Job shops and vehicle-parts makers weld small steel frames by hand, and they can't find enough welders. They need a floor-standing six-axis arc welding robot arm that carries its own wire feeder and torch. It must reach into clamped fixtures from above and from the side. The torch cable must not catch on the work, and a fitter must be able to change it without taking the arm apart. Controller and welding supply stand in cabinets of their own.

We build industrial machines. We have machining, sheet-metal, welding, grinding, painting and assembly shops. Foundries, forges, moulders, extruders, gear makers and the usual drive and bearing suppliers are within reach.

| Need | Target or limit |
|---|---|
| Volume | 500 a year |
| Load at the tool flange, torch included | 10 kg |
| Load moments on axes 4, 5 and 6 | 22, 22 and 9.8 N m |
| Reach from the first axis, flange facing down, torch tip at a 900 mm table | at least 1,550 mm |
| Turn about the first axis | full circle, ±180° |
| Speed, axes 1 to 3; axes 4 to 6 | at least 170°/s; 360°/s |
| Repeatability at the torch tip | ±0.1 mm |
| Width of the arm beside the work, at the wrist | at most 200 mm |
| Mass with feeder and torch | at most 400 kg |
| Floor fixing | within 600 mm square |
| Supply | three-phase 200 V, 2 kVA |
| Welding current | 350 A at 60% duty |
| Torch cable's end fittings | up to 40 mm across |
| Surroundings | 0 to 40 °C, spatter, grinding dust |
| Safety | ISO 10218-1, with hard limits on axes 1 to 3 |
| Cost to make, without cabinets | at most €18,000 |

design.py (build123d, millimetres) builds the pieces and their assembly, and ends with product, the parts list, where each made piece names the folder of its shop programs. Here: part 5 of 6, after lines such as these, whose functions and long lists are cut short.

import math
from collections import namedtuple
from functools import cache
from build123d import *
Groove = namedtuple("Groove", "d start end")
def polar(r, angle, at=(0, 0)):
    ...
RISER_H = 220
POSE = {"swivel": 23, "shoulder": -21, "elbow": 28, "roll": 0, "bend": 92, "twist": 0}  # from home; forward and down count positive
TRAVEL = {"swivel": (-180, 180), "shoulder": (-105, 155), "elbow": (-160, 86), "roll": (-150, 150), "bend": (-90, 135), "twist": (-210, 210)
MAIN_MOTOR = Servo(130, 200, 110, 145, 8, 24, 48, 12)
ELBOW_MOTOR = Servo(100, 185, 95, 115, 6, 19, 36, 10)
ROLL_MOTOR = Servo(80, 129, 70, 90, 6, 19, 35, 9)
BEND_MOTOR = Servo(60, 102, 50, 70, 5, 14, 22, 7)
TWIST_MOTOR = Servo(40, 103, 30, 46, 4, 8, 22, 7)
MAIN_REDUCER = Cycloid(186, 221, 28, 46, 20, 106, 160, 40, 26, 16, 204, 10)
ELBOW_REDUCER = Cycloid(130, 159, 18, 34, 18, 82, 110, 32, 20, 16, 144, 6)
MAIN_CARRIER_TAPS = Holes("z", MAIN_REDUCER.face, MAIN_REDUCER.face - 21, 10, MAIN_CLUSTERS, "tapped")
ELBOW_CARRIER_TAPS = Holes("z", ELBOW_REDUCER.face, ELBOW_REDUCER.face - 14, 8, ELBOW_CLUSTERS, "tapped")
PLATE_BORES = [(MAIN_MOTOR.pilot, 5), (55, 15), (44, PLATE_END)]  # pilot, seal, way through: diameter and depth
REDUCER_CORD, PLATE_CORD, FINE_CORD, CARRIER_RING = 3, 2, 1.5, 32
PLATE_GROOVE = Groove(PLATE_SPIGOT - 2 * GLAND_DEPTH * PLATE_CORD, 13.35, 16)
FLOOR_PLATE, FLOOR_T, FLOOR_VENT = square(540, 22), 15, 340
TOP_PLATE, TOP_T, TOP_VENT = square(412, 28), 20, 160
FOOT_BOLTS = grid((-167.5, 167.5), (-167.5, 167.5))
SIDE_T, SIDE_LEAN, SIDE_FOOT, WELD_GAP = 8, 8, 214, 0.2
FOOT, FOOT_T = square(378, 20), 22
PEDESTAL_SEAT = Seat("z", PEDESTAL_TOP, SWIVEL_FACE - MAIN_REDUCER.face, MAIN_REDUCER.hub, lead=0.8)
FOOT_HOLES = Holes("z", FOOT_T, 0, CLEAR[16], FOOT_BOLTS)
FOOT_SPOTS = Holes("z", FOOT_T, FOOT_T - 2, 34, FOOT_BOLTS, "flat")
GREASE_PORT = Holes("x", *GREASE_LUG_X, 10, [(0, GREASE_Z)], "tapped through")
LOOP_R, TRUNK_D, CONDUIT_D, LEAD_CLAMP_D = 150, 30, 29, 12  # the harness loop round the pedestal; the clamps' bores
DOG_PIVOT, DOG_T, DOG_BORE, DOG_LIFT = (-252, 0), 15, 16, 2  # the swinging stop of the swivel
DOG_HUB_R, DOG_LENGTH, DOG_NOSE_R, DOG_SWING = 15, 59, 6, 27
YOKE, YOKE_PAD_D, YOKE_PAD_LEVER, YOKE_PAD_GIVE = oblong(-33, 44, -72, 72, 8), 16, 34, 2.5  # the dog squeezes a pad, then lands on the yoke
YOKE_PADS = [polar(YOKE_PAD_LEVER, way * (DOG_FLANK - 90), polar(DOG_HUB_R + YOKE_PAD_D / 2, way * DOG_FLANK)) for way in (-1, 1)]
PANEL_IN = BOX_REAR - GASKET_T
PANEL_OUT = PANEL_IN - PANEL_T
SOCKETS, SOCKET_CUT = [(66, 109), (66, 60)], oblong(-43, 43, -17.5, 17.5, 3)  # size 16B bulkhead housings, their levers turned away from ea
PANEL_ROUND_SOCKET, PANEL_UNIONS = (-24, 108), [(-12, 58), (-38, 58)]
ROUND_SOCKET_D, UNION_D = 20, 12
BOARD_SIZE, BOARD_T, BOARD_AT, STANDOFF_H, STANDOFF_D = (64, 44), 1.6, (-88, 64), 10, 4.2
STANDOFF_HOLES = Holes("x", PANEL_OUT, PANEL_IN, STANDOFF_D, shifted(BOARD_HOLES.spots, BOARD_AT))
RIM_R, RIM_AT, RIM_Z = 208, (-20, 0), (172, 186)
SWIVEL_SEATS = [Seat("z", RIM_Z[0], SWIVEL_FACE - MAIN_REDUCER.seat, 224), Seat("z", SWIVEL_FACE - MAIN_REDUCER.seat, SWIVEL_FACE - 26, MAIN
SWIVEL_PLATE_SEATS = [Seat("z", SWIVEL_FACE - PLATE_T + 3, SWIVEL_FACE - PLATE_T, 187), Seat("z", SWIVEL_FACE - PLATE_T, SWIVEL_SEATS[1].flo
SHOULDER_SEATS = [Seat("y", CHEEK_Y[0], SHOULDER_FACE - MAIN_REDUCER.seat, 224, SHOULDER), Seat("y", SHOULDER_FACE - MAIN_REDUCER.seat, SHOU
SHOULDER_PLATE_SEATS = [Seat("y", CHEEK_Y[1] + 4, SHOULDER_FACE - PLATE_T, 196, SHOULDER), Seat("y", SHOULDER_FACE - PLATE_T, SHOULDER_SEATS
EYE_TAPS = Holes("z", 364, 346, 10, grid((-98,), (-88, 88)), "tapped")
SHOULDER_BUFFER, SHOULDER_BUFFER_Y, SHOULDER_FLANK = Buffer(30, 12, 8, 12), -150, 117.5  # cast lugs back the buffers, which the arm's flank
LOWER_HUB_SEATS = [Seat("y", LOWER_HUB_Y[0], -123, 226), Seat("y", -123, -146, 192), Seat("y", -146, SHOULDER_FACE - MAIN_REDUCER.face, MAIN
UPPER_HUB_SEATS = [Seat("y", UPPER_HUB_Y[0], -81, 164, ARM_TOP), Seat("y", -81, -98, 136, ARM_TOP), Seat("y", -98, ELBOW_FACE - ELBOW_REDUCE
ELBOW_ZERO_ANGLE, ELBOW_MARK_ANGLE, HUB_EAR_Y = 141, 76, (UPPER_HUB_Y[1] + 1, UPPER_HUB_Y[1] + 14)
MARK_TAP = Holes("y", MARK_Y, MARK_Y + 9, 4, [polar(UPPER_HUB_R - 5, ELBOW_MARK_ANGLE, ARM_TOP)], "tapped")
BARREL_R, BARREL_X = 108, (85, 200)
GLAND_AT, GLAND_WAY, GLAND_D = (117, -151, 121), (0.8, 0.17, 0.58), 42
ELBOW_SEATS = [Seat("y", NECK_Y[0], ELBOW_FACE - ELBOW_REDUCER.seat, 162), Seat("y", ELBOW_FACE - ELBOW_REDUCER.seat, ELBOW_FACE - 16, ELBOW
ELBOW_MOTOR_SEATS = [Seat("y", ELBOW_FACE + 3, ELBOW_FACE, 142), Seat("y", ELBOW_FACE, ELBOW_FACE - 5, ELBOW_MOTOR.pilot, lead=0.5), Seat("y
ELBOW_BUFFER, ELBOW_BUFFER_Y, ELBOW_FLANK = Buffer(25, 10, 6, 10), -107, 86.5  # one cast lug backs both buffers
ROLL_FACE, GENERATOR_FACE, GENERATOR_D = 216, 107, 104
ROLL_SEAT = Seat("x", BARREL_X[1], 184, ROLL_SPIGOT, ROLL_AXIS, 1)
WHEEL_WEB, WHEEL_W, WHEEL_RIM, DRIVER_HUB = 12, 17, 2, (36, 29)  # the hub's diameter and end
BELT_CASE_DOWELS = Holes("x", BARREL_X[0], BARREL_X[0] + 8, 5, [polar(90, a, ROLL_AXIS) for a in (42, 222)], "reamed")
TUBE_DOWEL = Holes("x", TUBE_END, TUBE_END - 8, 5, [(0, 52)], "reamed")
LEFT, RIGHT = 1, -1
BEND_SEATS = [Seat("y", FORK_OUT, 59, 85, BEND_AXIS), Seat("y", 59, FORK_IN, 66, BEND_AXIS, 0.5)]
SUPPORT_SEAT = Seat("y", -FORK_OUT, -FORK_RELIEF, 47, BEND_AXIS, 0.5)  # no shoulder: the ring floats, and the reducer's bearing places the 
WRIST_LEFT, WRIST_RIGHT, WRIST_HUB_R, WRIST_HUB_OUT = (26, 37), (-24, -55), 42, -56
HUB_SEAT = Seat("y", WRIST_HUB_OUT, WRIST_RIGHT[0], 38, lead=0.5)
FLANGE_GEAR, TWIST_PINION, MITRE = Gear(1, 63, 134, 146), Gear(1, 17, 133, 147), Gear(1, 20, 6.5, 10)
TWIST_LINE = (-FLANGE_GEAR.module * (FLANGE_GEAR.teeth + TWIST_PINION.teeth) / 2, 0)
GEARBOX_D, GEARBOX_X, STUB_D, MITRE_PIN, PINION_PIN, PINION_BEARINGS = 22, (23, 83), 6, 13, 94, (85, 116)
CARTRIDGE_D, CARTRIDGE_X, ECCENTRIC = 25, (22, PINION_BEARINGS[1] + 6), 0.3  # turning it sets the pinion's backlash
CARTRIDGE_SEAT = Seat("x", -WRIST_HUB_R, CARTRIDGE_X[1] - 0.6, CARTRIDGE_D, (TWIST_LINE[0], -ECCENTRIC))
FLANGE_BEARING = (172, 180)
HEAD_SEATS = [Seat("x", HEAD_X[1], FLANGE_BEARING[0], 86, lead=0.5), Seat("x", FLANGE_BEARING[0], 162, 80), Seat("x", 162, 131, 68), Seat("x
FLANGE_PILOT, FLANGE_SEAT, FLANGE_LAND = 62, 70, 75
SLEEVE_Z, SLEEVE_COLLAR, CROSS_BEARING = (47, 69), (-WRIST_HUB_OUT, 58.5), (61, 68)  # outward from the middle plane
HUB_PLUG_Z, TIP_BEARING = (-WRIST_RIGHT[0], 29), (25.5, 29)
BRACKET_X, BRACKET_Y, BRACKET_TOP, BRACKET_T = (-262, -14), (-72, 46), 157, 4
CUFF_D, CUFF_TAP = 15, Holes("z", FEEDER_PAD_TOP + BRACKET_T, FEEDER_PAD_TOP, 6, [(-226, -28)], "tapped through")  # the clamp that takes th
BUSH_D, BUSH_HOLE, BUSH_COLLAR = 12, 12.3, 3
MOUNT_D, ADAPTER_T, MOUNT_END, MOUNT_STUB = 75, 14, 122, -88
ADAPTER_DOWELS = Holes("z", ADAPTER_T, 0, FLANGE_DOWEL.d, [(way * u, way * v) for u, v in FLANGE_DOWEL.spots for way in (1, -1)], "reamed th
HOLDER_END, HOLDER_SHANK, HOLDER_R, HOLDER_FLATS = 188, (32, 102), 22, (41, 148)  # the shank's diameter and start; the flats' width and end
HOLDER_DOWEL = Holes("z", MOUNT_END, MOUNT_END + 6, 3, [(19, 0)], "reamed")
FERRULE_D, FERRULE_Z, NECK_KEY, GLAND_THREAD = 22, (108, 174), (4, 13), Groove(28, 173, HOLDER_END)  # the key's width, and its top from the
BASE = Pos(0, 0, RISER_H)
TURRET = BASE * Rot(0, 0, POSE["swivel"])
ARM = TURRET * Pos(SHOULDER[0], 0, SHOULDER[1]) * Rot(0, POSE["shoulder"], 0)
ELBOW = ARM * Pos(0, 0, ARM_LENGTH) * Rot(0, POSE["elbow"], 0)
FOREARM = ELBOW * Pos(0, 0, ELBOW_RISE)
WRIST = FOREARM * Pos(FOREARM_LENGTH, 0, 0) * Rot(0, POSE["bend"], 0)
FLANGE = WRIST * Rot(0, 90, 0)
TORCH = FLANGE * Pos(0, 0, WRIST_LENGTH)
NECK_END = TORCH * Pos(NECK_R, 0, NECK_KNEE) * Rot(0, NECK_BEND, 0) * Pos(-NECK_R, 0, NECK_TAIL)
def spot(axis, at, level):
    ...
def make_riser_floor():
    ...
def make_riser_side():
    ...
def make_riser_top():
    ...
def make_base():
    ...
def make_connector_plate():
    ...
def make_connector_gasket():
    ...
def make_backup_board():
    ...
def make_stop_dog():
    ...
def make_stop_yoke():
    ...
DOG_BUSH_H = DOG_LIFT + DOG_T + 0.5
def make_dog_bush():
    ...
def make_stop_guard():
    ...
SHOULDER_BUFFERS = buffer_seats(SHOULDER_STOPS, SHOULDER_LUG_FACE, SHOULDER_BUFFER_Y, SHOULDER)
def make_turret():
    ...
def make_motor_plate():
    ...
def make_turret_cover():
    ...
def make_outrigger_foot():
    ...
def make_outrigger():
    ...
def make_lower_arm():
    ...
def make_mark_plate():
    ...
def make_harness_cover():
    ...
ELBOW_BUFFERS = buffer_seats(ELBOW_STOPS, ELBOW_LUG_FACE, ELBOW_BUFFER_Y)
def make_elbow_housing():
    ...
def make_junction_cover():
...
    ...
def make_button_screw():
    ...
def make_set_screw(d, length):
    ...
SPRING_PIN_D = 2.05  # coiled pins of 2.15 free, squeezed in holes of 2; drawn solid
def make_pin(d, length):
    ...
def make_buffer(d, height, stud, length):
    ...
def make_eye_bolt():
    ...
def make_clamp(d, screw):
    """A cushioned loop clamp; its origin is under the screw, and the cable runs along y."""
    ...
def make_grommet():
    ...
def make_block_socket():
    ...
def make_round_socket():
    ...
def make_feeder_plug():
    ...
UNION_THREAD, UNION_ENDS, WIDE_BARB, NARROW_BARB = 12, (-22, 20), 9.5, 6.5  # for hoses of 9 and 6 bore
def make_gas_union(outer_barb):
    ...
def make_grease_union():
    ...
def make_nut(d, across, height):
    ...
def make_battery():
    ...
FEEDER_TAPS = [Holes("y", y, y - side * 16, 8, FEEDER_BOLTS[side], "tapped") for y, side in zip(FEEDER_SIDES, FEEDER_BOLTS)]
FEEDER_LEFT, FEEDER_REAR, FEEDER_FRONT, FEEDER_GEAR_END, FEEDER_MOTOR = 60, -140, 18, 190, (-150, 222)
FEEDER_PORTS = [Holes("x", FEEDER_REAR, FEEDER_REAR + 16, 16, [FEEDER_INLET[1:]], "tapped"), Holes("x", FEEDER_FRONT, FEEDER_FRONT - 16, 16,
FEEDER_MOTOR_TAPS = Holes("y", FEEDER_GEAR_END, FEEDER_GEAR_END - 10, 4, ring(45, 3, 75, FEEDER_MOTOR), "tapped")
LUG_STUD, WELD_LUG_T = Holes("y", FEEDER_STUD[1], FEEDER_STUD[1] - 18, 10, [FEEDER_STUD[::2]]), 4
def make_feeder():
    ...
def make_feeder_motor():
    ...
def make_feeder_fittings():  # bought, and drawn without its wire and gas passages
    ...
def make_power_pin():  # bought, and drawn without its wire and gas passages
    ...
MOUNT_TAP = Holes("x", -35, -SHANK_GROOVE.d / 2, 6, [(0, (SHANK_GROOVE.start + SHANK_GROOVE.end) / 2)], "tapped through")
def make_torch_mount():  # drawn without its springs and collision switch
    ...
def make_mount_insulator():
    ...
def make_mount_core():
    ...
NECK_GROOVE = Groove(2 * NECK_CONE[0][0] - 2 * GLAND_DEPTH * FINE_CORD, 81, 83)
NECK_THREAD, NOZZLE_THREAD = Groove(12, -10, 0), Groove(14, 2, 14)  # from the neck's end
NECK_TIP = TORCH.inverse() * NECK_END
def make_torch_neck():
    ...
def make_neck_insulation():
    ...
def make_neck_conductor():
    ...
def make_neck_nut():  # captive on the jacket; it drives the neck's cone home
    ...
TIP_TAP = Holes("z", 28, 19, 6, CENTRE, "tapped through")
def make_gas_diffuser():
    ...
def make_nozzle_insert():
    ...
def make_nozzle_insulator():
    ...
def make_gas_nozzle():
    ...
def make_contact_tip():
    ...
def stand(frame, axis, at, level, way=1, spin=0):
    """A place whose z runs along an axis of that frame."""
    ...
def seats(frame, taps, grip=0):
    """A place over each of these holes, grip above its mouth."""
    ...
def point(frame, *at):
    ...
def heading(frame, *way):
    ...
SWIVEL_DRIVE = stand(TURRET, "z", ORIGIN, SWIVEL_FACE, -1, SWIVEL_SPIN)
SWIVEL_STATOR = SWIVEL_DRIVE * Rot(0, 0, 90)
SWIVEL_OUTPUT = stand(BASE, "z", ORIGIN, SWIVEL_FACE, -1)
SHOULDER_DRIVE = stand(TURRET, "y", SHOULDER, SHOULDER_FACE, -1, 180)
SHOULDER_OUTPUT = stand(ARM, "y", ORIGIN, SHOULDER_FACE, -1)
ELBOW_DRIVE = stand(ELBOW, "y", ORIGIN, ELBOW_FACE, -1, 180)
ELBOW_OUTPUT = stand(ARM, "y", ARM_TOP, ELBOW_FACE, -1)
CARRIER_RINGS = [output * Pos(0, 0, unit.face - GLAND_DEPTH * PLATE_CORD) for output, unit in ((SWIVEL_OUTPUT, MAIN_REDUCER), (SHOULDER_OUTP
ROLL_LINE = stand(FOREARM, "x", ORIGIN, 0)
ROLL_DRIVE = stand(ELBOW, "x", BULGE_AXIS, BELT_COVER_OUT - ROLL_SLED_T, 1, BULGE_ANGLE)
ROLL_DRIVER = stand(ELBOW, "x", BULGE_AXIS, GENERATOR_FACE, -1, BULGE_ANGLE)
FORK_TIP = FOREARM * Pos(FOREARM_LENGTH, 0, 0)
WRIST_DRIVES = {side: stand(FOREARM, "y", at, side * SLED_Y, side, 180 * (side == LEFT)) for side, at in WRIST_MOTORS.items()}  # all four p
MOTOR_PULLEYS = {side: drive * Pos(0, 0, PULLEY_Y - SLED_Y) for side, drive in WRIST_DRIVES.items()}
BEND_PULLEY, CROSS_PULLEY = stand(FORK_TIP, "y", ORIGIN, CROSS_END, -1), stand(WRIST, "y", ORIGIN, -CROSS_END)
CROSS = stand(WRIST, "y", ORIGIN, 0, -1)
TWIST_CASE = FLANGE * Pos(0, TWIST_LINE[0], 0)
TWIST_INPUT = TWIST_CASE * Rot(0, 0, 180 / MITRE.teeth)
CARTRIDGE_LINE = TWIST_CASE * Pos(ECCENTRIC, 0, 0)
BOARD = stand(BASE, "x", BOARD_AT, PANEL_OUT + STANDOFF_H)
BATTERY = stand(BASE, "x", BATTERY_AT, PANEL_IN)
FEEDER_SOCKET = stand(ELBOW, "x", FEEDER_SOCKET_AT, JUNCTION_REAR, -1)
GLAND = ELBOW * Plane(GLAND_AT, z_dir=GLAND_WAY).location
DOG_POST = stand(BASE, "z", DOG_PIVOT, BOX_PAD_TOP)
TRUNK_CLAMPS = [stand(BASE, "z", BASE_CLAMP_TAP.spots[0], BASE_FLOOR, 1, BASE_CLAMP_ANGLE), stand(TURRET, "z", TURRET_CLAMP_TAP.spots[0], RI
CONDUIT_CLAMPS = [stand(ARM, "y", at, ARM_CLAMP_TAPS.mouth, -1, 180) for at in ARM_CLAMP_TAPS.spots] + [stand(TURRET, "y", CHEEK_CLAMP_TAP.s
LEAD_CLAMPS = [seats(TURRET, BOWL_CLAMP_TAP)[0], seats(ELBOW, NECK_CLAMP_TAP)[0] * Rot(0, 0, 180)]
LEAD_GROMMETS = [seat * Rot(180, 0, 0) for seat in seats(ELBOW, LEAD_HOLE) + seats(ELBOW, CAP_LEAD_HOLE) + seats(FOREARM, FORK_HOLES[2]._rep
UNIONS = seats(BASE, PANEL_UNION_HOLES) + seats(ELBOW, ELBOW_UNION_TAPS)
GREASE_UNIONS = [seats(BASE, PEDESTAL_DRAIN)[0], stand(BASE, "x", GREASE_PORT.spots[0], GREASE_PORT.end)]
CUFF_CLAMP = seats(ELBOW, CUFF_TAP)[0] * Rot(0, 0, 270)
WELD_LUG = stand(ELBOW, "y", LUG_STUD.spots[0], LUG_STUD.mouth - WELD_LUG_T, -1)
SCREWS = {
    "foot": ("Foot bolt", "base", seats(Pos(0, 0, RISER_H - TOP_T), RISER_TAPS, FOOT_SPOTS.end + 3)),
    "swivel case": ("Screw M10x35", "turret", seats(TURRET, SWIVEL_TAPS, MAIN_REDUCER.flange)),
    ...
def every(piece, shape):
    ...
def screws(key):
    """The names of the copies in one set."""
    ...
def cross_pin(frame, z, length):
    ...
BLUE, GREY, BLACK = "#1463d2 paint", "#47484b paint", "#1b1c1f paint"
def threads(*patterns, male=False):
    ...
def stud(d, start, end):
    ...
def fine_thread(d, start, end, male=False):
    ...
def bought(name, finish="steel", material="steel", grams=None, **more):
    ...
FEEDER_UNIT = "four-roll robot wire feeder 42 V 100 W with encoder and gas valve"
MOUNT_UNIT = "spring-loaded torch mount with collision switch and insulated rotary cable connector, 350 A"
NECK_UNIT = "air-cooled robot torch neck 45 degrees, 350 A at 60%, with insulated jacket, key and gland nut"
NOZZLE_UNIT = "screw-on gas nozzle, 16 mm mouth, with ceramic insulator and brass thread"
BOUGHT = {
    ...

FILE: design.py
    "Grease union": bought("straight union M10 for 8 mm grease hose", "zinc steel", threads=stud(GREASE_PORT.d, 0, -8)),
    "Battery pack": bought("lithium battery pack 3.6 V 4 Ah with lead", "black plastic", "ABS", 50),
    "Wire feeder": bought(FEEDER_UNIT, "#38393d plastic", "PA6-GF30", 3100, threads=threads(*FEEDER_TAPS, *FEEDER_PORTS, FEEDER_MOTOR_TAPS)),
    "Feeder motor": bought(FEEDER_UNIT, "aluminium", grams=2300),
    "Feeder inlet": bought("wire inlet coupling M16 with M10 power stud and 6 mm gas nipple", "nickel", "brass", 200, threads=threads(FEEDER_PORTS[0]._replace(end=FEEDER_REAR + 14), LUG_STUD, male=True)),
    "Feeder outlet": bought("torch power pin socket M16", "nickel", "brass", 250, threads=threads(FEEDER_PORTS[1]._replace(end=FEEDER_FRONT - 14), male=True)),
    "Torch mount": bought(MOUNT_UNIT, "#232426 paint", "aluminium", 480, threads=threads(MOUNT_TAP)), "Mount insulator": bought(MOUNT_UNIT, "black plastic", "PPS-GF40", 110), "Mount core": bought(MOUNT_UNIT, "brass", "brass", 360),
    "Torch neck": bought(NECK_UNIT, "steel", "stainless steel 304"), "Neck insulation": bought(NECK_UNIT, "white", "glass"),

    "Neck conductor": bought(NECK_UNIT, "copper", "copper", threads=[{**fine_thread(*NECK_THREAD, male=True), "from": point(NECK_TIP, 0, 0, NECK_THREAD.end), "to": point(NECK_TIP, 0, 0, NECK_THREAD.start)}]),
    "Neck nut": bought(NECK_UNIT, "steel", "stainless steel 304", threads=[fine_thread(GLAND_THREAD.d, HOLDER_END, FERRULE_Z[1], male=True)]),
    "Gas diffuser": bought("contact tip holder M12x1 to M6 with gas diffuser", "brass", "brass", threads=[fine_thread(*NECK_THREAD), fine_thread(*NOZZLE_THREAD, male=True), *threads(TIP_TAP)]),
    "Gas nozzle": bought(NOZZLE_UNIT, "copper", "copper"), "Nozzle insulator": bought(NOZZLE_UNIT, "light grey", "ceramic", 14), "Nozzle insert": bought(NOZZLE_UNIT, "brass", "brass", threads=[fine_thread(*NOZZLE_THREAD)]),
    "Contact tip": bought("contact tip M6 for 1.2 mm wire", "copper", "copper", threads=stud(6, 28, 20)),
    "Foot washer": {"bought": "ISO7089 M16"}, "Dog washer": {"bought": "ISO7089 M10"}, "Standoff": {"bought": "STANDOFF M3x10"}, "Union nut": {"bought": "ISO4035 M12"},
    "Cover dowel": {"bought": "ISO2338 5x16"}, "Fork dowel": {"bought": "ISO2338 5x16"}, "Adapter dowel": {"bought": "ISO2338 4x10"}, "Holder dowel": {"bought": "ISO2338 3x10"},
    "Lug washer": {"bought": "ISO7089 M10"}, "Lug nut": {"bought": "ISO4032 M10"},
    "Mitre pin": bought("heavy-duty spring pin ISO 8748 2x14", material="spring steel"), "Pinion pin": bought("heavy-duty spring pin ISO 8748 2x10", material="spring steel"),
    "Foot bolt": {"bought": "ISO4762 M16x45", "finish": "zinc steel"}, "Earth screw": {"bought": "ISO4762 M5x6", "finish": "zinc steel"},
    "Grease plug": {"bought": "ISO4026 M10x10"}, "Vent plug": {"bought": "ISO4026 M6x10"}, "Set screw M4x6": {"bought": "ISO4026 M4x6"}, "Set screw M6x12": {"bought": "ISO4026 M6x12"},
    "Button screw M4x8": {"bought": "ISO7380 M4x8", "finish": BLUE}, "Bright screw M4x8": {"bought": "ISO7380 M4x8", "finish": "zinc steel"},
    **{name: {"bought": "ISO4762 " + name.split()[-1]} for name, _, _ in SCREWS.values() if name.startswith(("Screw", "Thread lock"))},
    **{name: {"bought": "ISO4762 " + name.split()[-1], "finish": BLUE} for name in ("Hub screw M10x40", "Hub screw M8x30", "Flange screw M6x25", "Fork screw M6x65", "Cover screw M4x16", "Screw M8x25", "Screw M6x12")},
}

MOUNT_PARTS = ["Torch mount-1", "Mount insulator-1", "Mount core-1"]
NECK_PARTS = ["Torch neck-1", "Neck insulation-1", "Neck conductor-1", "Neck nut-1"]
NOZZLE_PARTS = ["Gas nozzle-1", "Nozzle insulator-1", "Nozzle insert-1"]
BODIES = {
    "base": ["Base-1"],
    "stop dog": ["Stop dog-1"],
    "turret": ["Turret-1", "Turret cover-1", "Outrigger-1", "Outrigger foot-1", "Trunk clamp-2", "Conduit clamp-3", "Lead clamp-1", *[f"{piece}-{n}" for n in (1, 2) for piece in ("Main reducer case", "Main O-ring", "Motor plate", "Plate O-ring", "Main shaft seal", "Main motor", "Eye bolt", "Shoulder buffer")]],
    "swivel rotor": ["Main motor rotor-1", "Main input gear-1"],
    "shoulder rotor": ["Main motor rotor-2", "Main input gear-2"],
    "lower arm": ["Lower arm-1", "Harness cover-1", "Mark plate-1", "Main reducer carrier-2", "Elbow reducer carrier-1", "Carrier O-ring-2", "Carrier O-ring-3", "Conduit clamp-1", "Conduit clamp-2"],
    "elbow": ["Elbow housing-1", "Elbow reducer case-1", "Elbow O-ring-1", "Elbow shaft seal-1", "Elbow motor-1", "Elbow buffer-1", "Elbow buffer-2", "Roll reducer case-1", "Belt cover-1", "Cover dowel-1", "Cover dowel-2",
              "Roll motor-1", "Roll motor plate-1", "Roll belt-1", "Cable liner-1", "Cable cap-1", "Guide tube-1", "Lead clamp-2", "Junction cover-1", "Junction gasket-1", "Conduit grommet-1", *[f"Lead grommet-{n}" for n in (1, 2, 3)], "Round socket-2", "Feeder plug-1", "Gas union-3", "Gas reducer-1",
              "Feeder bracket-1", *[f"Insulating bush-{n}" for n in (1, 2, 3, 4)], "Wire feeder-1", "Feeder motor-1", "Feeder inlet-1", "Feeder outlet-1", "Cuff clamp-1", "Lug washer-1", "Lug nut-1"],
    "elbow rotor": ["Elbow motor rotor-1", "Elbow input gear-1"],
    "roll rotor": ["Roll motor rotor-1", "Roll motor pulley-1"],
    "roll generator": ["Roll wave generator-1", "Roll pulley-1"],
    "forearm": ["Forearm tube-1", "Roll flexspline-1", "Fork-1", "Guide bush-1", "Lead grommet-4", "Fork dowel-1", "Port plug-1", "Port plug-2", "Bay lid-1", "Left fork cover-1", "Right fork cover-1", "Left cover gasket-1", "Right cover gasket-1",
                "Lid gasket-1", "Bend motor-1", "Twist motor-1", "Bend motor plate-1", "Twist motor plate-1", "Bend belt-1", "Twist belt-1", "Bend reducer case-1", "Support bearing outer ring-1"],
    "bend rotor": ["Bend motor rotor-1", "Bend motor pulley-1"],
    "bend generator": ["Bend wave generator-1", "Pulley 20-1"],
    "twist rotor": ["Twist motor rotor-1", "Pulley 20-2"],
    "cross shaft": ["Cross shaft-1", "Pulley 20-3", "Mitre gear-1", "Mitre pin-1", "Cross bearing inner ring-1", "Tip bearing inner ring-1"],
    "wrist": ["Wrist body-1", "Bend flexspline-1", "Support sleeve-1", "Support bearing inner ring-1", "Cross bearing outer ring-1", "Tip bearing outer ring-1",
              "Twist cartridge-1", "Twist gearbox case-1", "Pinion bearing outer ring-1", "Pinion bearing outer ring-2", "Flange bearing outer ring-1", "Bearing cap-1", "Flange seal-1", "Hub plug-1", "Bore sealing cap-1"],
    "twist input": ["Twist gearbox input-1", "Mitre gear-2", "Mitre pin-2"],
    "twist pinion": ["Twist pinion-1", "Twist gearbox output-1", "Pinion pin-1", "Pinion bearing inner ring-1", "Pinion bearing inner ring-2"],
    "flange": ["Tool flange-1", "Flange bearing inner ring-1", "Flange nut-1", "Flange O-ring-1", "Torch adapter-1", "Adapter dowel-1", "Adapter dowel-2", *MOUNT_PARTS,
               "Neck holder-1", "Holder dowel-1", *NECK_PARTS, "Neck O-ring-1", "Gas diffuser-1", "Contact tip-1", *NOZZLE_PARTS],
}
for key, (_, body, _) in SCREWS.items():
    BODIES[body] += screws(key)

JOINS = [
    *[[f"Riser side-{n}", other, "weld"] for n in (1, 2, 3, 4) for other in ("Riser floor plate-1", "Riser top plate-1", f"Riser side-{n % 4 + 1}")],  # MAG fillets
    *[[f"Standoff-{n}", "Connector plate-1", "press"] for n in (1, 2, 3, 4)],
    *[[a, b, "press"] for n in (1, 2) for a, b in ((f"Main shaft seal-{n}", f"Motor plate-{n}"), (f"Cover dowel-{n}", "Elbow housing-1"), (f"Mitre pin-{n}", f"Mitre gear-{n}"),
                                                   (f"Pinion bearing inner ring-{n}", "Twist pinion-1"), (f"Swivel buffer-{n}", "Stop yoke-1"))],
    ["Cross bearing inner ring-1", "Cross shaft-1", "press"], ["Cross bearing outer ring-1", "Support sleeve-1", "press"], ["Tip bearing inner ring-1", "Cross shaft-1", "press"],
    ["Outrigger-1", "Outrigger foot-1", "weld"],
    ["Elbow shaft seal-1", "Elbow housing-1", "press"], ["Flange seal-1", "Bearing cap-1", "press"], ["Pinion pin-1", "Twist pinion-1", "press"],
    ["Support bearing inner ring-1", "Support sleeve-1", "press"], ["Support sleeve-1", "Wrist body-1", "press"],
    ["Flange bearing inner ring-1", "Tool flange-1", "press"], ["Adapter dowel-1", "Tool flange-1", "press"], ["Adapter dowel-2", "Torch adapter-1", "press"], ["Holder dowel-1", "Neck holder-1", "press"],
    ["Hub plug-1", "Wrist body-1", "press"], ["Bore sealing cap-1", "Wrist body-1", "press"],
    ["Fork dowel-1", "Forearm tube-1", "press"], ["Port plug-1", "Fork-1", "press"], ["Port plug-2", "Fork-1", "press"],
    ["Feeder plug-1", "Round socket-2", "press"],  # pushed on, then locked by its M23 coupling ring
    ["Conduit grommet-1", "Elbow housing-1", "press"],
    *[[f"Lead grommet-{n}", wall, "press"] for n, wall in enumerate(("Elbow housing-1", "Elbow housing-1", "Cable cap-1", "Fork-1"), 1)],
    ["Guide bush-1", "Fork-1", "press"],
    ["Guide tube-1", "Cable cap-1", "glue"], ["Twist gearbox case-1", "Twist cartridge-1", "glue"],  # retaining compound
]


def located(*seats, position=0.1):
    """The first seat's floor and bore are the datums; all of them are fits."""
    wall = lambda seat: list(spot(seat.axis, polar(seat.d / 2, 45, seat.at), (seat.mouth + seat.floor) / 2))
    first = seats[0]
    return {"general": "ISO 2768-mK", "datums": [list(spot(first.axis, polar(first.d / 2 - 1, 45, first.at), first.floor)), wall(first)],
            "features": [{"at": wall(seat), "size": "H7", "ra": 1.6, **({} if seat == first else {"position": position})} for seat in seats]}


TOLERANCES = {
    "Base": located(PEDESTAL_SEAT),
    "Turret": located(SWIVEL_SEATS[1], SWIVEL_PLATE_SEATS[1], SHOULDER_SEATS[1], SHOULDER_PLATE_SEATS[1]),
    "Lower arm": located(LOWER_HUB_SEATS[2], UPPER_HUB_SEATS[2], position=0.2),
    "Elbow housing": located(ELBOW_SEATS[1], ELBOW_MOTOR_SEATS[1], ROLL_SEAT),
    "Fork": located(BEND_SEATS[1], SUPPORT_SEAT, position=0.03),
    "Wrist body": located(HEAD_SEATS[0], HUB_SEAT, CARTRIDGE_SEAT, position=0.05),
    "together": [["Elbow housing", "Belt cover"]],
}

X, Y, Z, BACK, OUT, DOWN = (1, 0, 0), (0, 1, 0), (0, 0, 1), (-1, 0, 0), (0, -1, 0), (0, 0, -1)


def hinge(name, on, moves, frame, axis=Z):
    joint = {"name": name, "type": "hinge", "on": on, "moves": moves, "at": point(frame, 0, 0, 0), "axis": heading(frame, *axis)}
    return {**joint, "range": [end - POSE[name] for end in TRAVEL[name]]} if name in TRAVEL else joint


JOINTS = [  # roll, bend and twist have no buffers: the controller keeps them within their ranges
    hinge("swivel", "base", "turret", BASE * Pos(0, 0, RIM_Z[0])),
    hinge("shoulder", "turret", "lower arm", SHOULDER_DRIVE * Pos(0, 0, MAIN_REDUCER.seat), DOWN),
    hinge("elbow", "lower arm", "elbow", ELBOW_DRIVE * Pos(0, 0, ELBOW_REDUCER.seat), DOWN),
    hinge("roll", "elbow", "forearm", FOREARM * Pos(BARREL_X[1], 0, 0), X),
    hinge("bend", "forearm", "wrist", WRIST, Y),
    hinge("twist", "wrist", "flange", TORCH),
    {**hinge("stop dog", "base", "stop dog", DOG_POST), "range": [-DOG_SWING, DOG_SWING]},
    *[hinge(name, on, name, frame, axis) for name, on, frame, axis in (
        ("swivel rotor", "turret", SWIVEL_DRIVE, Z), ("shoulder rotor", "turret", SHOULDER_DRIVE, DOWN), ("elbow rotor", "elbow", ELBOW_DRIVE, Z),
        ("roll generator", "elbow", ROLL_LINE * Pos(0, 0, GENERATOR_FACE), Z), ("roll rotor", "elbow", ROLL_DRIVE, Z),
        ("bend generator", "forearm", BEND_PULLEY, DOWN), ("bend rotor", "forearm", WRIST_DRIVES[LEFT], Z),
        ("twist pinion", "wrist", TWIST_CASE * Pos(0, 0, PINION_BEARINGS[1]), Z), ("twist input", "wrist", TWIST_CASE, Z),
        ("cross shaft", "wrist", CROSS_PULLEY, DOWN), ("twist rotor", "forearm", WRIST_DRIVES[RIGHT], Z))],
]
COUPLES = [
    {"follows": "swivel rotor", "drive": "swivel", "ratio": 121, "between": ["Main input gear-1", "Main reducer carrier-1"], "unit": True},
    {"follows": "shoulder rotor", "drive": "shoulder", "ratio": 121, "between": ["Main input gear-2", "Main reducer carrier-2"], "unit": True},
    {"follows": "elbow rotor", "drive": "elbow", "ratio": 126, "between": ["Elbow input gear-1", "Elbow reducer carrier-1"], "unit": True},
    {"follows": "roll generator", "drive": "roll", "ratio": -50, "between": ["Roll wave generator-1", "Roll flexspline-1"], "unit": True},
    {"follows": "roll rotor", "drive": "roll generator", "between": ["Roll motor pulley-1", "Roll pulley-1"], "belt": "Roll belt-1"},
    {"follows": "bend generator", "drive": "bend", "ratio": -80, "between": ["Bend wave generator-1", "Bend flexspline-1"], "unit": True},
    {"follows": "bend rotor", "drive": "bend generator", "between": ["Bend motor pulley-1", "Pulley 20-1"], "belt": "Bend belt-1"},
    {"follows": "twist pinion", "drive": "twist", "ratio": -FLANGE_GEAR.teeth / TWIST_PINION.teeth, "between": ["Twist pinion-1", "Tool flange-1"]},
    {"follows": "twist input", "drive": "twist pinion", "ratio": 15, "between": ["Twist gearbox input-1", "Twist gearbox output-1"], "unit": True},
    {"follows": "cross shaft", "drive": "twist input", "ratio": -1, "between": ["Mitre gear-1", "Mitre gear-2"]},
    {"follows": "twist rotor", "drive": "cross shaft", "between": ["Pulley 20-2", "Pulley 20-3"], "belt": "Twist belt-1"},  # bending also turns this motor 1:1, which the controller adds
]
DRIVES = [  # motor torque x ratio x efficiency (0.8 cycloidal, about 0.67 in forearm and wrist), or the gearing's own limit where that is less
    {"joint": "swivel", "by": ["Main motor-1", "Main motor rotor-1"], "rated": 1100, "peak": 2700, "speed": 197, "brake": True},
    {"joint": "shoulder", "by": ["Main motor-2", "Main motor rotor-2"], "rated": 1100, "peak": 2700, "speed": 190, "brake": True},
    {"joint": "elbow", "by": ["Elbow motor-1", "Elbow motor rotor-1"], "rated": 400, "peak": 1000, "speed": 210, "brake": True},
    {"joint": "roll", "by": ["Roll motor-1", "Roll motor rotor-1"], "rated": 65, "peak": 190, "speed": 410, "brake": True},  # after 2 N m of drag in the sealed reducer
    {"joint": "bend", "by": ["Bend motor-1", "Bend motor rotor-1"], "rated": 34, "peak": 56, "speed": 410, "brake": True},  # torch and load together may put 22 N m on it, and the wrist adds 4
    {"joint": "twist", "by": ["Twist motor-1", "Twist motor rotor-1"], "rated": 11, "peak": 18, "speed": 610, "brake": True, "with": "bend"},
]


def put(frame, way, travel, *copies):
    return {"put": list(copies), "from": heading(frame, *way), "travel": travel}


def lead(frame, moves, *copies):
    return {"put": list(copies), "path": [point(Location((0, 0, 0), frame.orientation), *move) for move in moves]}


def drive_in(key, travel=30):
    return put(SCREWS[key][2][0], Z, travel, *screws(key))


def group(name, first, *steps):
    return {"group": name, "steps": [{"put": first}, *steps]}


def rings(bearing, n=1):
    return [f"{bearing} bearing inner ring-{n}", f"{bearing} bearing outer ring-{n}"]


def cycloid_steps(joint, size, n, frame):
    return [group(f"{joint} reducer", [f"{size} reducer case-{n}", f"{size} reducer carrier-{n}"], put(frame, DOWN, 20, f"{size} O-ring-{n}")),
            put(frame, Z, 90, f"@{joint} reducer"), drive_in(f"{joint} case", 50), put(frame, Z, 20, f"Carrier O-ring-{list(POSE).index(joint) + 1}")]


def motor_steps(joint, size, n, frame, way_in=None):
    return [group(f"{joint} motor", [f"{size} motor-{n}", f"{size} motor rotor-{n}"], put(frame, Z, 50, f"{size} input gear-{n}"), drive_in(f"{joint} gear", 55)),
            way_in or put(frame, DOWN, 100, f"@{joint} motor"), drive_in(f"{joint} motor"), drive_in(f"{joint} vent")]


def plate_steps(joint, n, frame, way_in=None):
    return [group(f"{joint} plate", [f"Motor plate-{n}"], put(frame, DOWN, 20, f"Main shaft seal-{n}"), put(frame, Z, 20, f"Plate O-ring-{n}")),
            way_in or put(frame, DOWN, 110, f"@{joint} plate"), drive_in(f"{joint} plate")]


def wrist_motor_steps(joint, pulley, side):
    frame, name = WRIST_DRIVES[side], joint.capitalize()
    return [group(f"{joint} motor", [f"{name} motor-1", f"{name} motor rotor-1"], put(frame, Z, 30, f"{name} motor plate-1"), drive_in(f"{joint} motor"), put(frame, Z, 20, pulley), drive_in(f"{joint} pulley")),
            put(frame, Z, 120, f"@{joint} motor"), drive_in(f"{joint} plate"),
            {"put": [f"{name} belt-1"], "in_place": "wound"}]  # an endless belt, looped over both pulleys before the plate is drawn back and tightened


ORDER = [
    {"put": ["Riser floor plate-1"]},
    *[put(Rot(0, 0, 90 * k), (-1, -1, 0) if k == 3 else OUT, 60, f"Riser side-{k + 1}") for k in (3, 2, 1, 0)],
    put(BASE, Z, 40, "Riser top plate-1"),
    group("base", ["Base-1"], put(BASE, Z, 170, "Trunk clamp-1"), drive_in("base clamp"), drive_in("datum"), drive_in("frame earth", 120),
          put(BASE, DOWN, 140, "Grease union-1"), put(BASE, X, 20, "Grease union-2"), drive_in("swivel grease"),
          put(BASE, Z, 30, "Dog bush-1", "Stop yoke-1"), drive_in("yoke", 40), put(BASE, Z, 30, "Swivel buffer-1", "Swivel buffer-2"), put(BASE, Z, 30, "Stop dog-1"), put(BASE, Z, 30, "Dog washer-1"), drive_in("dog", 40)),
    group("swivel", ["Turret-1"], *cycloid_steps("swivel", "Main", 1, SWIVEL_DRIVE), put(BASE, DOWN, 40, "Trunk clamp-2"), drive_in("turret clamp"), put(BASE, DOWN, 60, "@base"), drive_in("swivel carrier", 170)),
    put(BASE, Z, 60, "@swivel"), *[lead(BASE, [(0, 0, 50), (x, 0, 0)], f"Foot {part}-{n + 1}") for part in ("washer", "bolt") for n, (x, _) in enumerate(FOOT_BOLTS)],
    *plate_steps("swivel", 1, SWIVEL_DRIVE, lead(TURRET, [(0, 0, 108), (75, 250, 125)], "@swivel plate")),
    *motor_steps("swivel", "Main", 1, SWIVEL_DRIVE, lead(TURRET, [(0, 0, 78), (0, 4, 0), (0, 0, 18), (0, 21, 0), (0, 0, 320)], "@swivel motor")),
    *cycloid_steps("shoulder", "Main", 2, SHOULDER_DRIVE), *plate_steps("shoulder", 2, SHOULDER_DRIVE), *motor_steps("shoulder", "Main", 2, SHOULDER_DRIVE),
    put(TURRET, Z, 30, "Eye bolt-1", "Eye bolt-2", "Lead clamp-1"), drive_in("bowl clamp"), put(TURRET, OUT, 30, "Conduit clamp-3"), drive_in("cheek clamp"),
    *[put(TURRET * seat, Z, 20, f"Shoulder buffer-{n}") for n, seat in enumerate(SHOULDER_BUFFERS, 1)], drive_in("key block"), drive_in("rim plug"),
    group("lower arm", ["Lower arm-1"], drive_in("arm key"), put(ARM, OUT, 20, "Mark plate-1"), drive_in("mark plate")), put(ARM, OUT, 80, "@lower arm"), drive_in("shoulder carrier", 50),
    group("elbow", ["Elbow housing-1"], put(ELBOW, Y, 90, "Elbow shaft seal-1"), *cycloid_steps("elbow", "Elbow", 1, ELBOW_DRIVE), *motor_steps("elbow", "Elbow", 1, ELBOW_DRIVE),
          put(ELBOW, X, 120, "Roll reducer case-1", "Roll flexspline-1", "Roll wave generator-1"), drive_in("roll case"),
          put(ELBOW, BACK, 40, "Roll pulley-1"), drive_in("roll pulley"), put(ELBOW, BACK, 40, "Roll belt-1"), put(ELBOW, BACK, 20, "Cover dowel-1", "Cover dowel-2"),
          put(ELBOW, BACK, 20, "Belt cover-1"), drive_in("belt cover"),
          group("roll motor", ["Roll motor-1", "Roll motor rotor-1"], put(ELBOW, X, 40, "Roll motor plate-1"), drive_in("roll motor"), put(ELBOW, X, 30, "Roll motor pulley-1"), drive_in("roll driver")),
          put(ELBOW, BACK, 40, "@roll motor"), drive_in("roll plate"), drive_in("belt sight"), put(ELBOW, BACK, 150, "Cable liner-1"), drive_in("liner"),
          put(ELBOW, BACK, 30, "Round socket-2", "Gas union-3", "Gas reducer-1"), drive_in("feeder socket"),
          *[put(ELBOW * seat, Z, 15, f"Elbow buffer-{n}") for n, seat in enumerate(ELBOW_BUFFERS, 1)]),
    put(ELBOW, Y, 140, "@elbow"), drive_in("elbow carrier", 50), drive_in("arm grease"),
    put(ARM, OUT, 90, "Conduit clamp-1", "Conduit clamp-2"), drive_in("conduit clamps"),
    put(GLAND, DOWN, 30, "Conduit grommet-1"), put(ELBOW, BACK, 30, "Lead grommet-1"), put(ELBOW, Z, 30, "Lead clamp-2"), drive_in("neck clamp"),
    put(FOREARM, X, 30, "Forearm tube-1"), drive_in("tube"), put(FOREARM, X, 20, "Fork dowel-1"),
    group("fork", ["Fork-1"], put(FOREARM, BACK, 30, "Guide bush-1")), put(FOREARM, X, 30, "@fork"), drive_in("fork top", 70), lead(FOREARM, [(75, 0, 0), (0, 0, -90)], *screws("fork bay")),
    put(FOREARM, X, 15, "Port plug-1", "Port plug-2"),
    group("wrist", ["Wrist body-1"], drive_in("bridge"), drive_in("gear grease"), drive_in("mitre grease")),
    put(WRIST, X, 120, "@wrist"), put(WRIST, Y, 50, "Bend reducer case-1", "Bend flexspline-1", "Bend wave generator-1"), drive_in("bend case"), drive_in("bend output"),
    group("twist gearbox", ["Twist pinion-1"], put(WRIST, BACK, 45, *rings("Pinion", 2)), put(WRIST, BACK, 45, "Twist cartridge-1"), put(WRIST, BACK, 75, *rings("Pinion")),
          put(WRIST, BACK, 80, "Twist gearbox case-1", "Twist gearbox input-1", "Twist gearbox output-1"),
          put(TWIST_CASE, X, 20, "Pinion pin-1"), put(WRIST, BACK, 20, "Mitre gear-2"), put(TWIST_INPUT, X, 20, "Mitre pin-2")),
    put(WRIST, BACK, 200, "@twist gearbox"), put(WRIST, BACK, 20, "Bore sealing cap-1"),
    group("cross shaft", ["Support sleeve-1"], put(CROSS, DOWN, 25, *rings("Cross")),
          group("mitre shaft", ["Cross shaft-1"], put(CROSS, DOWN, 35, "Mitre gear-1"), put(CROSS, X, 20, "Mitre pin-1")), put(CROSS, DOWN, 40, "@mitre shaft"),
          put(CROSS, Z, 30, *rings("Support"))),
    put(CROSS, Z, 50, "@cross shaft"), put(WRIST, Y, 10, *rings("Tip")), put(WRIST, Y, 10, "Hub plug-1"),
    put(CROSS, Z, 20, "Pulley 20-3"), drive_in("cross pulley", 14), put(WRIST, Y, 20, "Pulley 20-1"), drive_in("generator pulley"),
    *wrist_motor_steps("bend", "Bend motor pulley-1", LEFT), *wrist_motor_steps("twist", "Pulley 20-2", RIGHT), put(FOREARM, X, 15, "Lead grommet-4"),
    group("guide", ["Cable cap-1"], put(ELBOW, X, 40, "Guide tube-1")), put(ELBOW, BACK, 490, "@guide"), drive_in("cable cap"), put(ELBOW, BACK, 30, "Lead grommet-2", "Lead grommet-3"),
    group("flange", ["Tool flange-1"], put(WRIST, BACK, 65, *rings("Flange")), put(WRIST, BACK, 55, "Flange nut-1"), put(WRIST, BACK, 10, "Flange O-ring-1")), put(WRIST, X, 70, "@flange"),
    group("bearing cap", ["Bearing cap-1"], put(WRIST, X, 15, "Flange seal-1")), put(WRIST, X, 25, "@bearing cap"), drive_in("bearing cap"), drive_in("cartridge"), drive_in("wrist head"),
    group("connector plate", ["Connector plate-1"], put(BASE, BACK, 20, *[f"Standoff-{n}" for n in (1, 2, 3, 4)]),
          put(BASE, BACK, 30, "Block socket-1", "Block socket-2", "Round socket-1", "Gas union-1", "Gas union-2"), drive_in("block sockets"), drive_in("base socket"),
          put(BASE, X, 30, "Backup board-1", "Battery pack-1", "Union nut-1", "Union nut-2"), drive_in("board"), drive_in("battery"), drive_in("earth")),
    put(BASE, BACK, 20, "Connector gasket-1"), put(BASE, BACK, 45, "@connector plate"), drive_in("connector plate"),
    put(BASE, BACK, 90, "Stop guard-1"), drive_in("guard"),
    put(TURRET, OUT, 70, "Turret cover-1"), drive_in("turret cover"), put(ARM, OUT, 30, "Harness cover-1"), drive_in("harness cover"),
    put(ELBOW, OUT, 30, "Junction gasket-1"), put(ELBOW, OUT, 30, "Junction cover-1"), drive_in("junction cover"),
    put(FOREARM, DOWN, 20, "Lid gasket-1"), put(FOREARM, DOWN, 20, "Bay lid-1"), drive_in("bay lid"),
    put(FOREARM, Y, 30, "Left cover gasket-1"), put(FOREARM, Y, 30, "Left fork cover-1"), drive_in("left cover"),
    put(FOREARM, OUT, 30, "Right cover gasket-1"), put(FOREARM, OUT, 30, "Right fork cover-1"), drive_in("right cover"),
    group("outrigger", ["Outrigger foot-1"], put(TURRET, Y, 30, "Outrigger-1")), put(TURRET, Y, 30, "@outrigger"), drive_in("outrigger"),
    put(ELBOW, Z, 60, "Feeder bracket-1"), drive_in("bracket"),
    group("feeder", ["Wire feeder-1"], put(ELBOW, Y, 20, "Feeder motor-1"), drive_in("feeder motor", 70), put(ELBOW, BACK, 20, "Feeder inlet-1"), put(ELBOW, X, 20, "Feeder outlet-1")),
    put(ELBOW, BACK, 300, "@feeder"),
    put(ELBOW, OUT, 10, "Insulating bush-1", "Insulating bush-2"), drive_in("feeder right"), put(ELBOW, Y, 10, "Insulating bush-3", "Insulating bush-4"), drive_in("feeder left"),
    put(ELBOW, BACK, 20, "Feeder plug-1"), put(ELBOW, BACK, 60, "Cuff clamp-1"), drive_in("cuff"), put(ELBOW, OUT, 25, "Lug washer-1"), put(ELBOW, OUT, 25, "Lug nut-1"),
    put(TORCH, Z, 20, "Adapter dowel-1"), put(TORCH, Z, 20, "Torch adapter-1"), drive_in("adapter"), put(TORCH, Z, 20, "Adapter dowel-2"), put(TORCH, Z, 110, *MOUNT_PARTS), drive_in("mount", 125),
    group("holder", ["Neck holder-1"], put(TORCH, DOWN, 30, "Holder dowel-1")), put(TORCH, Z, 30, "@holder"), drive_in("holder"),
    group("neck", NECK_PARTS, put(TORCH, DOWN, 10, "Neck O-ring-1"), put(NECK_END, Z, 20, "Gas diffuser-1"), put(NECK_END, Z, 20, "Contact tip-1"), put(NECK_END, Z, 80, *NOZZLE_PARTS)),
    put(TORCH, Z, 120, "@neck"), drive_in("neck"),
]

SHOW = [
    {"move": {"swivel": -45, "shoulder": 45, "elbow": -22, "roll": 20, "bend": -40, "twist": -110}, "seconds": 1.6},
    {"move": {"swivel": -43, "shoulder": 56, "elbow": -27, "roll": 25, "bend": -46, "twist": -110}, "seconds": 0.6},
    {"move": {"swivel": -23, "shoulder": 51, "elbow": -19, "roll": 0, "bend": -50, "twist": 0}, "seconds": 1.3, "steady": True},
    {"move": {"swivel": -3, "shoulder": 56, "elbow": -27, "roll": -25, "bend": -46, "twist": 110}, "seconds": 1.3, "steady": True},
    {"move": {"swivel": 0, "shoulder": 0, "elbow": 0, "roll": 0, "bend": 0, "twist": 0}, "seconds": 1.6},
]

if __name__ == "__main__":
    MAIN_DRIVES = (SWIVEL_DRIVE, SHOULDER_DRIVE)
    at_each = lambda places, shape: [place * shape for place in places]
    assembly = Compound(children=[
        Location() * make_riser_floor(),  # Riser floor plate-1
        *at_each([Rot(0, 0, 90 * k) * Pos(0, -SIDE_FOOT, FLOOR_T) * Rot(90 - SIDE_LEAN, 0, 0) for k in range(4)], make_riser_side()),  # Riser side
        Pos(0, 0, RISER_H - TOP_T) * make_riser_top(),  # Riser top plate-1
        BASE * make_base(),  # Base-1
        *at_each(seats(BASE, FOOT_HOLES, FOOT_SPOTS.end - FOOT_T), make_ring(17, 30, 3)),  # Foot washer
        BASE * make_connector_plate(),  # Connector plate-1
        BASE * make_connector_gasket(),  # Connector gasket-1
        *at_each([stand(BASE, "x", at, PANEL_OUT, -1, spin) for at, spin in zip(SOCKETS, (180, 0))], make_block_socket()),  # Block socket
        *at_each([stand(BASE, "x", PANEL_ROUND_SOCKET, PANEL_OUT, -1), FEEDER_SOCKET], make_round_socket()),  # Round socket
        *at_each(UNIONS[:3], make_gas_union(WIDE_BARB)),  # Gas union
        UNIONS[3] * make_gas_union(NARROW_BARB),  # Gas reducer-1
        *at_each(GREASE_UNIONS, make_grease_union()),  # Grease union
        *at_each([stand(BASE, "x", at, PANEL_IN) for at in PANEL_UNIONS], make_nut(UNION_D, 18, 6)),  # Union nut
        *at_each([stand(BASE, "x", at, PANEL_OUT) for at in STANDOFF_HOLES.spots], make_ring(3, STANDOFF_D, STANDOFF_H)),  # Standoff
        BOARD * make_backup_board(),  # Backup board-1
        BATTERY * make_battery(),  # Battery pack-1
        DOG_POST * make_dog_bush(),  # Dog bush-1
        DOG_POST * Pos(0, 0, DOG_LIFT) * make_stop_dog(),  # Stop dog-1
        DOG_POST * Pos(0, 0, DOG_BUSH_H) * make_ring(10.5, 20, 2),  # Dog washer-1
        DOG_POST * make_stop_yoke(),  # Stop yoke-1
        *at_each([DOG_POST * Pos(*at) for at in YOKE_PADS], make_ring(0, YOKE_PAD_D, DOG_T)),  # Swivel buffer
        BASE * make_stop_guard(),  # Stop guard-1
        *at_each(TRUNK_CLAMPS, make_clamp(TRUNK_D, 6)),  # Trunk clamp
        TURRET * make_turret(),  # Turret-1
        *at_each(MAIN_DRIVES, make_cycloid_case(MAIN_REDUCER)),  # Main reducer case
        *at_each((SWIVEL_OUTPUT, SHOULDER_OUTPUT), make_cycloid_carrier(MAIN_REDUCER, MAIN_MOTOR, MAIN_CARRIER_TAPS)),  # Main reducer carrier
        *at_each(MAIN_DRIVES, make_input_gear(MAIN_REDUCER, MAIN_MOTOR)),  # Main input gear
        *at_each(MAIN_DRIVES, make_o_ring(case_groove(MAIN_REDUCER), REDUCER_CORD)),  # Main O-ring
        *at_each(MAIN_DRIVES, make_o_ring(PLATE_GROOVE, PLATE_CORD)),  # Plate O-ring
        *at_each(CARRIER_RINGS, make_o_ring(Groove(CARRIER_RING, 0, PLATE_CORD), PLATE_CORD)),  # Carrier O-ring
        *at_each(MAIN_DRIVES, make_motor_plate()),  # Motor plate
        *at_each([drive * Pos(0, 0, PLATE_BORES[1][1] - 8) for drive in MAIN_DRIVES], make_lip_seal(40, 55, 8)),  # Main shaft seal
        *at_each((SWIVEL_STATOR, SHOULDER_DRIVE), make_servo(MAIN_MOTOR)),  # Main motor
        *at_each(MAIN_DRIVES, make_servo_rotor(MAIN_MOTOR)),  # Main motor rotor
        *at_each(seats(TURRET, EYE_TAPS), make_eye_bolt()),  # Eye bolt
        *at_each([TURRET * seat for seat in SHOULDER_BUFFERS], make_buffer(*SHOULDER_BUFFER)),  # Shoulder buffer
        TURRET * make_turret_cover(),  # Turret cover-1
        TURRET * make_outrigger(),  # Outrigger-1
        TURRET * make_outrigger_foot(),  # Outrigger foot-1
        ARM * make_lower_arm(),  # Lower arm-1
        ARM * make_harness_cover(),  # Harness cover-1
        seats(ARM, MARK_TAP)[0] * Rot(0, 0, ELBOW_MARK_ANGLE) * make_mark_plate(),  # Mark plate-1
        *at_each(CONDUIT_CLAMPS, make_clamp(CONDUIT_D, 6)),  # Conduit clamp
        ELBOW * make_elbow_housing(),  # Elbow housing-1
        ELBOW_DRIVE * make_cycloid_case(ELBOW_REDUCER),  # Elbow reducer case-1

        ELBOW_OUTPUT * make_cycloid_carrier(ELBOW_REDUCER, ELBOW_MOTOR, ELBOW_CARRIER_TAPS),  # Elbow reducer carrier-1
        ELBOW_DRIVE * make_input_gear(ELBOW_REDUCER, ELBOW_MOTOR),  # Elbow input gear-1
        ELBOW_DRIVE * make_o_ring(case_groove(ELBOW_REDUCER), REDUCER_CORD),  # Elbow O-ring-1
        ELBOW_DRIVE * Pos(0, 0, 7) * make_lip_seal(32, 47, 7),  # Elbow shaft seal-1
        ELBOW_DRIVE * make_servo(ELBOW_MOTOR),  # Elbow motor-1
        ELBOW_DRIVE * make_servo_rotor(ELBOW_MOTOR),  # Elbow motor rotor-1
        *at_each([ELBOW * seat for seat in ELBOW_BUFFERS], make_buffer(*ELBOW_BUFFER)),  # Elbow buffer
        FOREARM * make_roll_reducer_case(),  # Roll reducer case-1
        FOREARM * make_roll_reducer_output(),  # Roll flexspline-1
        FOREARM * make_roll_wave_generator(),  # Roll wave generator-1
        ROLL_LINE * Pos(0, 0, GENERATOR_FACE - WHEEL_W) * make_roll_pulley(),  # Roll pulley-1
        ROLL_DRIVER * make_roll_motor_pulley(),  # Roll motor pulley-1
        ELBOW * make_roll_belt(),  # Roll belt-1
        ROLL_DRIVE * make_roll_motor_plate(),  # Roll motor plate-1
        ROLL_DRIVE * make_servo(ROLL_MOTOR),  # Roll motor-1
        ROLL_DRIVE * make_servo_rotor(ROLL_MOTOR),  # Roll motor rotor-1
        ELBOW * make_belt_cover(),  # Belt cover-1
        *at_each(seats(ELBOW, BELT_CASE_DOWELS, -7.5), make_pin(5, 16)),  # Cover dowel
        ROLL_LINE * make_cable_liner(),  # Cable liner-1
        *at_each(LEAD_CLAMPS, make_clamp(LEAD_CLAMP_D, 4)),  # Lead clamp
        ELBOW * make_cable_cap(),  # Cable cap-1
        ELBOW * make_junction_cover(),  # Junction cover-1
        ELBOW * make_junction_gasket(),  # Junction gasket-1
        GLAND * Pos(0, 0, -8) * make_ring(CONDUIT_D, GLAND_D, 16),  # Conduit grommet-1
        *at_each(LEAD_GROMMETS, make_grommet()),  # Lead grommet
        FOREARM * make_forearm_tube(),  # Forearm tube-1
        ROLL_LINE * make_guide_tube(),  # Guide tube-1
        ROLL_LINE * make_guide_bush(),  # Guide bush-1
        FOREARM * make_fork(),  # Fork-1
        seats(FOREARM, TUBE_DOWEL, -7.5)[0] * make_pin(5, 16),  # Fork dowel-1
        *at_each(seats(FOREARM, BAY_PORTS, -7), make_ring(0, BAY_PORTS.d, 7)),  # Port plug
        FOREARM * make_bay_lid(),  # Bay lid-1
        FOREARM * make_lid_gasket(),  # Lid gasket-1
        FOREARM * make_fork_cover(LEFT),  # Left fork cover-1
        FOREARM * make_fork_cover(RIGHT),  # Right fork cover-1
        FOREARM * make_fork_gasket(LEFT),  # Left cover gasket-1
        FOREARM * make_fork_gasket(RIGHT),  # Right cover gasket-1
        WRIST_DRIVES[LEFT] * make_servo(BEND_MOTOR),  # Bend motor-1
        WRIST_DRIVES[LEFT] * make_servo_rotor(BEND_MOTOR),  # Bend motor rotor-1
        WRIST_DRIVES[LEFT] * Rot(0, 0, 180) * make_wrist_motor_plate(LEFT),  # Bend motor plate-1
        MOTOR_PULLEYS[LEFT] * make_pulley(BEND_MOTOR.shaft),  # Bend motor pulley-1
        WRIST_DRIVES[RIGHT] * make_servo(TWIST_MOTOR),  # Twist motor-1
        WRIST_DRIVES[RIGHT] * make_servo_rotor(TWIST_MOTOR),  # Twist motor rotor-1
        WRIST_DRIVES[RIGHT] * make_wrist_motor_plate(RIGHT),  # Twist motor plate-1
        *at_each([BEND_PULLEY, MOTOR_PULLEYS[RIGHT], CROSS_PULLEY], make_pulley(TWIST_MOTOR.shaft)),  # Pulley 20
        FOREARM * make_wrist_belt(LEFT),  # Bend belt-1
        FOREARM * make_wrist_belt(RIGHT),  # Twist belt-1
        FORK_TIP * make_bend_reducer_case(),  # Bend reducer case-1
        WRIST * make_bend_reducer_output(),  # Bend flexspline-1
        FORK_TIP * make_bend_wave_generator(),  # Bend wave generator-1
        WRIST * make_wrist_body(),  # Wrist body-1
        CROSS * make_support_sleeve(),  # Support sleeve-1
        CROSS * Pos(0, 0, SLEEVE_COLLAR[1]) * make_ring(35, 40.9, 7),  # Support bearing inner ring-1
        CROSS * Pos(0, 0, SLEEVE_COLLAR[1]) * make_ring(41, 47, 7),  # Support bearing outer ring-1
        CROSS * Pos(0, 0, CROSS_BEARING[0]) * make_ring(8, 12.5, 7),  # Cross bearing inner ring-1
        CROSS * Pos(0, 0, CROSS_BEARING[0]) * make_ring(12.6, 22, 7),  # Cross bearing outer ring-1
        CROSS * Pos(0, 0, TIP_BEARING[0]) * make_ring(STUB_D, 8.2, 3.5),  # Tip bearing inner ring-1
        CROSS * Pos(0, 0, TIP_BEARING[0]) * make_ring(8.3, TIP_SEAT.d, 3.5),  # Tip bearing outer ring-1
        CROSS * make_cross_shaft(),  # Cross shaft-1
        *at_each([CROSS * Pos(0, 0, -TWIST_LINE[0]), TWIST_INPUT], make_mitre_gear()),  # Mitre gear
        *at_each([cross_pin(CROSS, MITRE_PIN - TWIST_LINE[0], 14), cross_pin(TWIST_INPUT, MITRE_PIN, 14)], make_pin(SPRING_PIN_D, 14)),  # Mitre pin
        TWIST_CASE * make_gearbox_case(),  # Twist gearbox case-1
        TWIST_CASE * make_twist_cartridge(),  # Twist cartridge-1
        TWIST_INPUT * make_gearbox_shaft(MITRE.start, MITRE_PIN, (GEARBOX_X[0] + 8.1, 48)),  # Twist gearbox input-1
        TWIST_CASE * make_gearbox_shaft(PINION_SOCKET.end - 1, PINION_PIN, (GEARBOX_X[1] - 8.1, 48.5)),  # Twist gearbox output-1
        TWIST_CASE * make_twist_pinion(),  # Twist pinion-1
        cross_pin(TWIST_CASE, PINION_PIN, 10) * make_pin(SPRING_PIN_D, 10),  # Pinion pin-1
        *at_each([TWIST_CASE * Pos(0, 0, x) for x in PINION_BEARINGS], make_ring(10, 13.8, 6)),  # Pinion bearing inner ring
        *at_each([TWIST_CASE * Pos(0, 0, x) for x in PINION_BEARINGS], make_ring(13.9, GEARBOX_D, 6)),  # Pinion bearing outer ring
        CROSS * make_hub_plug(),  # Hub plug-1
        CARTRIDGE_LINE * Pos(0, 0, 3 - WRIST_HUB_R) * make_ring(0, CARTRIDGE_D, 7),  # Bore sealing cap-1
        FLANGE * make_tool_flange(),  # Tool flange-1
        FLANGE * Pos(0, 0, FLANGE_BEARING[0]) * make_ring(FLANGE_SEAT, 77.9, 8),  # Flange bearing inner ring-1
        FLANGE * Pos(0, 0, FLANGE_BEARING[0]) * make_ring(78, HEAD_SEATS[0].d, 8),  # Flange bearing outer ring-1
        FLANGE * make_flange_nut(),  # Flange nut-1
        FLANGE * make_o_ring(TAIL_GROOVE, FINE_CORD),  # Flange O-ring-1
        FLANGE * make_bearing_cap(),  # Bearing cap-1
        FLANGE * Pos(0, 0, NOSE_SEAL + 7) * Rot(180, 0, 0) * make_lip_seal(FLANGE_LAND, 85, 7),  # Flange seal-1
        ELBOW * make_feeder_bracket(),  # Feeder bracket-1
        *at_each([seat * Rot(180, 0, 0) for taps in FEEDER_TAPS for seat in seats(ELBOW, taps, BRACKET_T + BUSH_COLLAR)], make_insulating_bush()),  # Insulating bush
        ELBOW * make_feeder(),  # Wire feeder-1
        ELBOW * make_feeder_motor(),  # Feeder motor-1
        ELBOW * make_feeder_fittings(),  # Feeder inlet-1
        ELBOW * make_power_pin(),  # Feeder outlet-1
        FEEDER_SOCKET * make_feeder_plug(),  # Feeder plug-1
        CUFF_CLAMP * make_clamp(CUFF_D, CUFF_TAP.d),  # Cuff clamp-1
        WELD_LUG * make_ring(10.5, 20, 2),  # Lug washer-1
        WELD_LUG * Pos(0, 0, 2) * make_nut(LUG_STUD.d, 16, 8.4),  # Lug nut-1
        TORCH * make_torch_adapter(),  # Torch adapter-1
        *at_each([stand(TORCH, "z", at, z - 5) for at, z in zip(ADAPTER_DOWELS.spots, (0, ADAPTER_T))], make_pin(ADAPTER_DOWELS.d, 10)),  # Adapter dowel
        TORCH * make_torch_mount(),  # Torch mount-1
        TORCH * make_mount_insulator(),  # Mount insulator-1
        TORCH * make_mount_core(),  # Mount core-1
        TORCH * make_neck_holder(),  # Neck holder-1
        seats(TORCH, HOLDER_DOWEL, -5)[0] * make_pin(HOLDER_DOWEL.d, 10),  # Holder dowel-1
        TORCH * make_torch_neck(),  # Torch neck-1
        TORCH * make_neck_insulation(),  # Neck insulation-1
        TORCH * make_neck_conductor(),  # Neck conductor-1
        TORCH * make_neck_nut(),  # Neck nut-1
        TORCH * make_o_ring(NECK_GROOVE, FINE_CORD),  # Neck O-ring-1
        NECK_END * make_gas_diffuser(),  # Gas diffuser-1
        NECK_END * make_contact_tip(),  # Contact tip-1
        NECK_END * make_nozzle_insulator(),  # Nozzle insulator-1
        NECK_END * make_nozzle_insert(),  # Nozzle insert-1
        NECK_END * make_gas_nozzle(),  # Gas nozzle-1
        *every("Foot bolt", make_cap_screw(16, 45)),  # Foot bolt
        *every("Earth screw", make_cap_screw(5, 6)),  # Earth screw
        *every("Grease plug", make_set_screw(10, 10)),  # Grease plug
        *every("Vent plug", make_set_screw(6, 10)),  # Vent plug
        *every("Set screw M4x6", make_set_screw(4, 6)),  # Set screw M4x6
        *every("Set screw M6x12", make_set_screw(6, 12)),  # Set screw M6x12
        *every("Button screw M4x8", make_button_screw()),  # Button screw M4x8
        *every("Bright screw M4x8", make_button_screw()),  # Bright screw M4x8
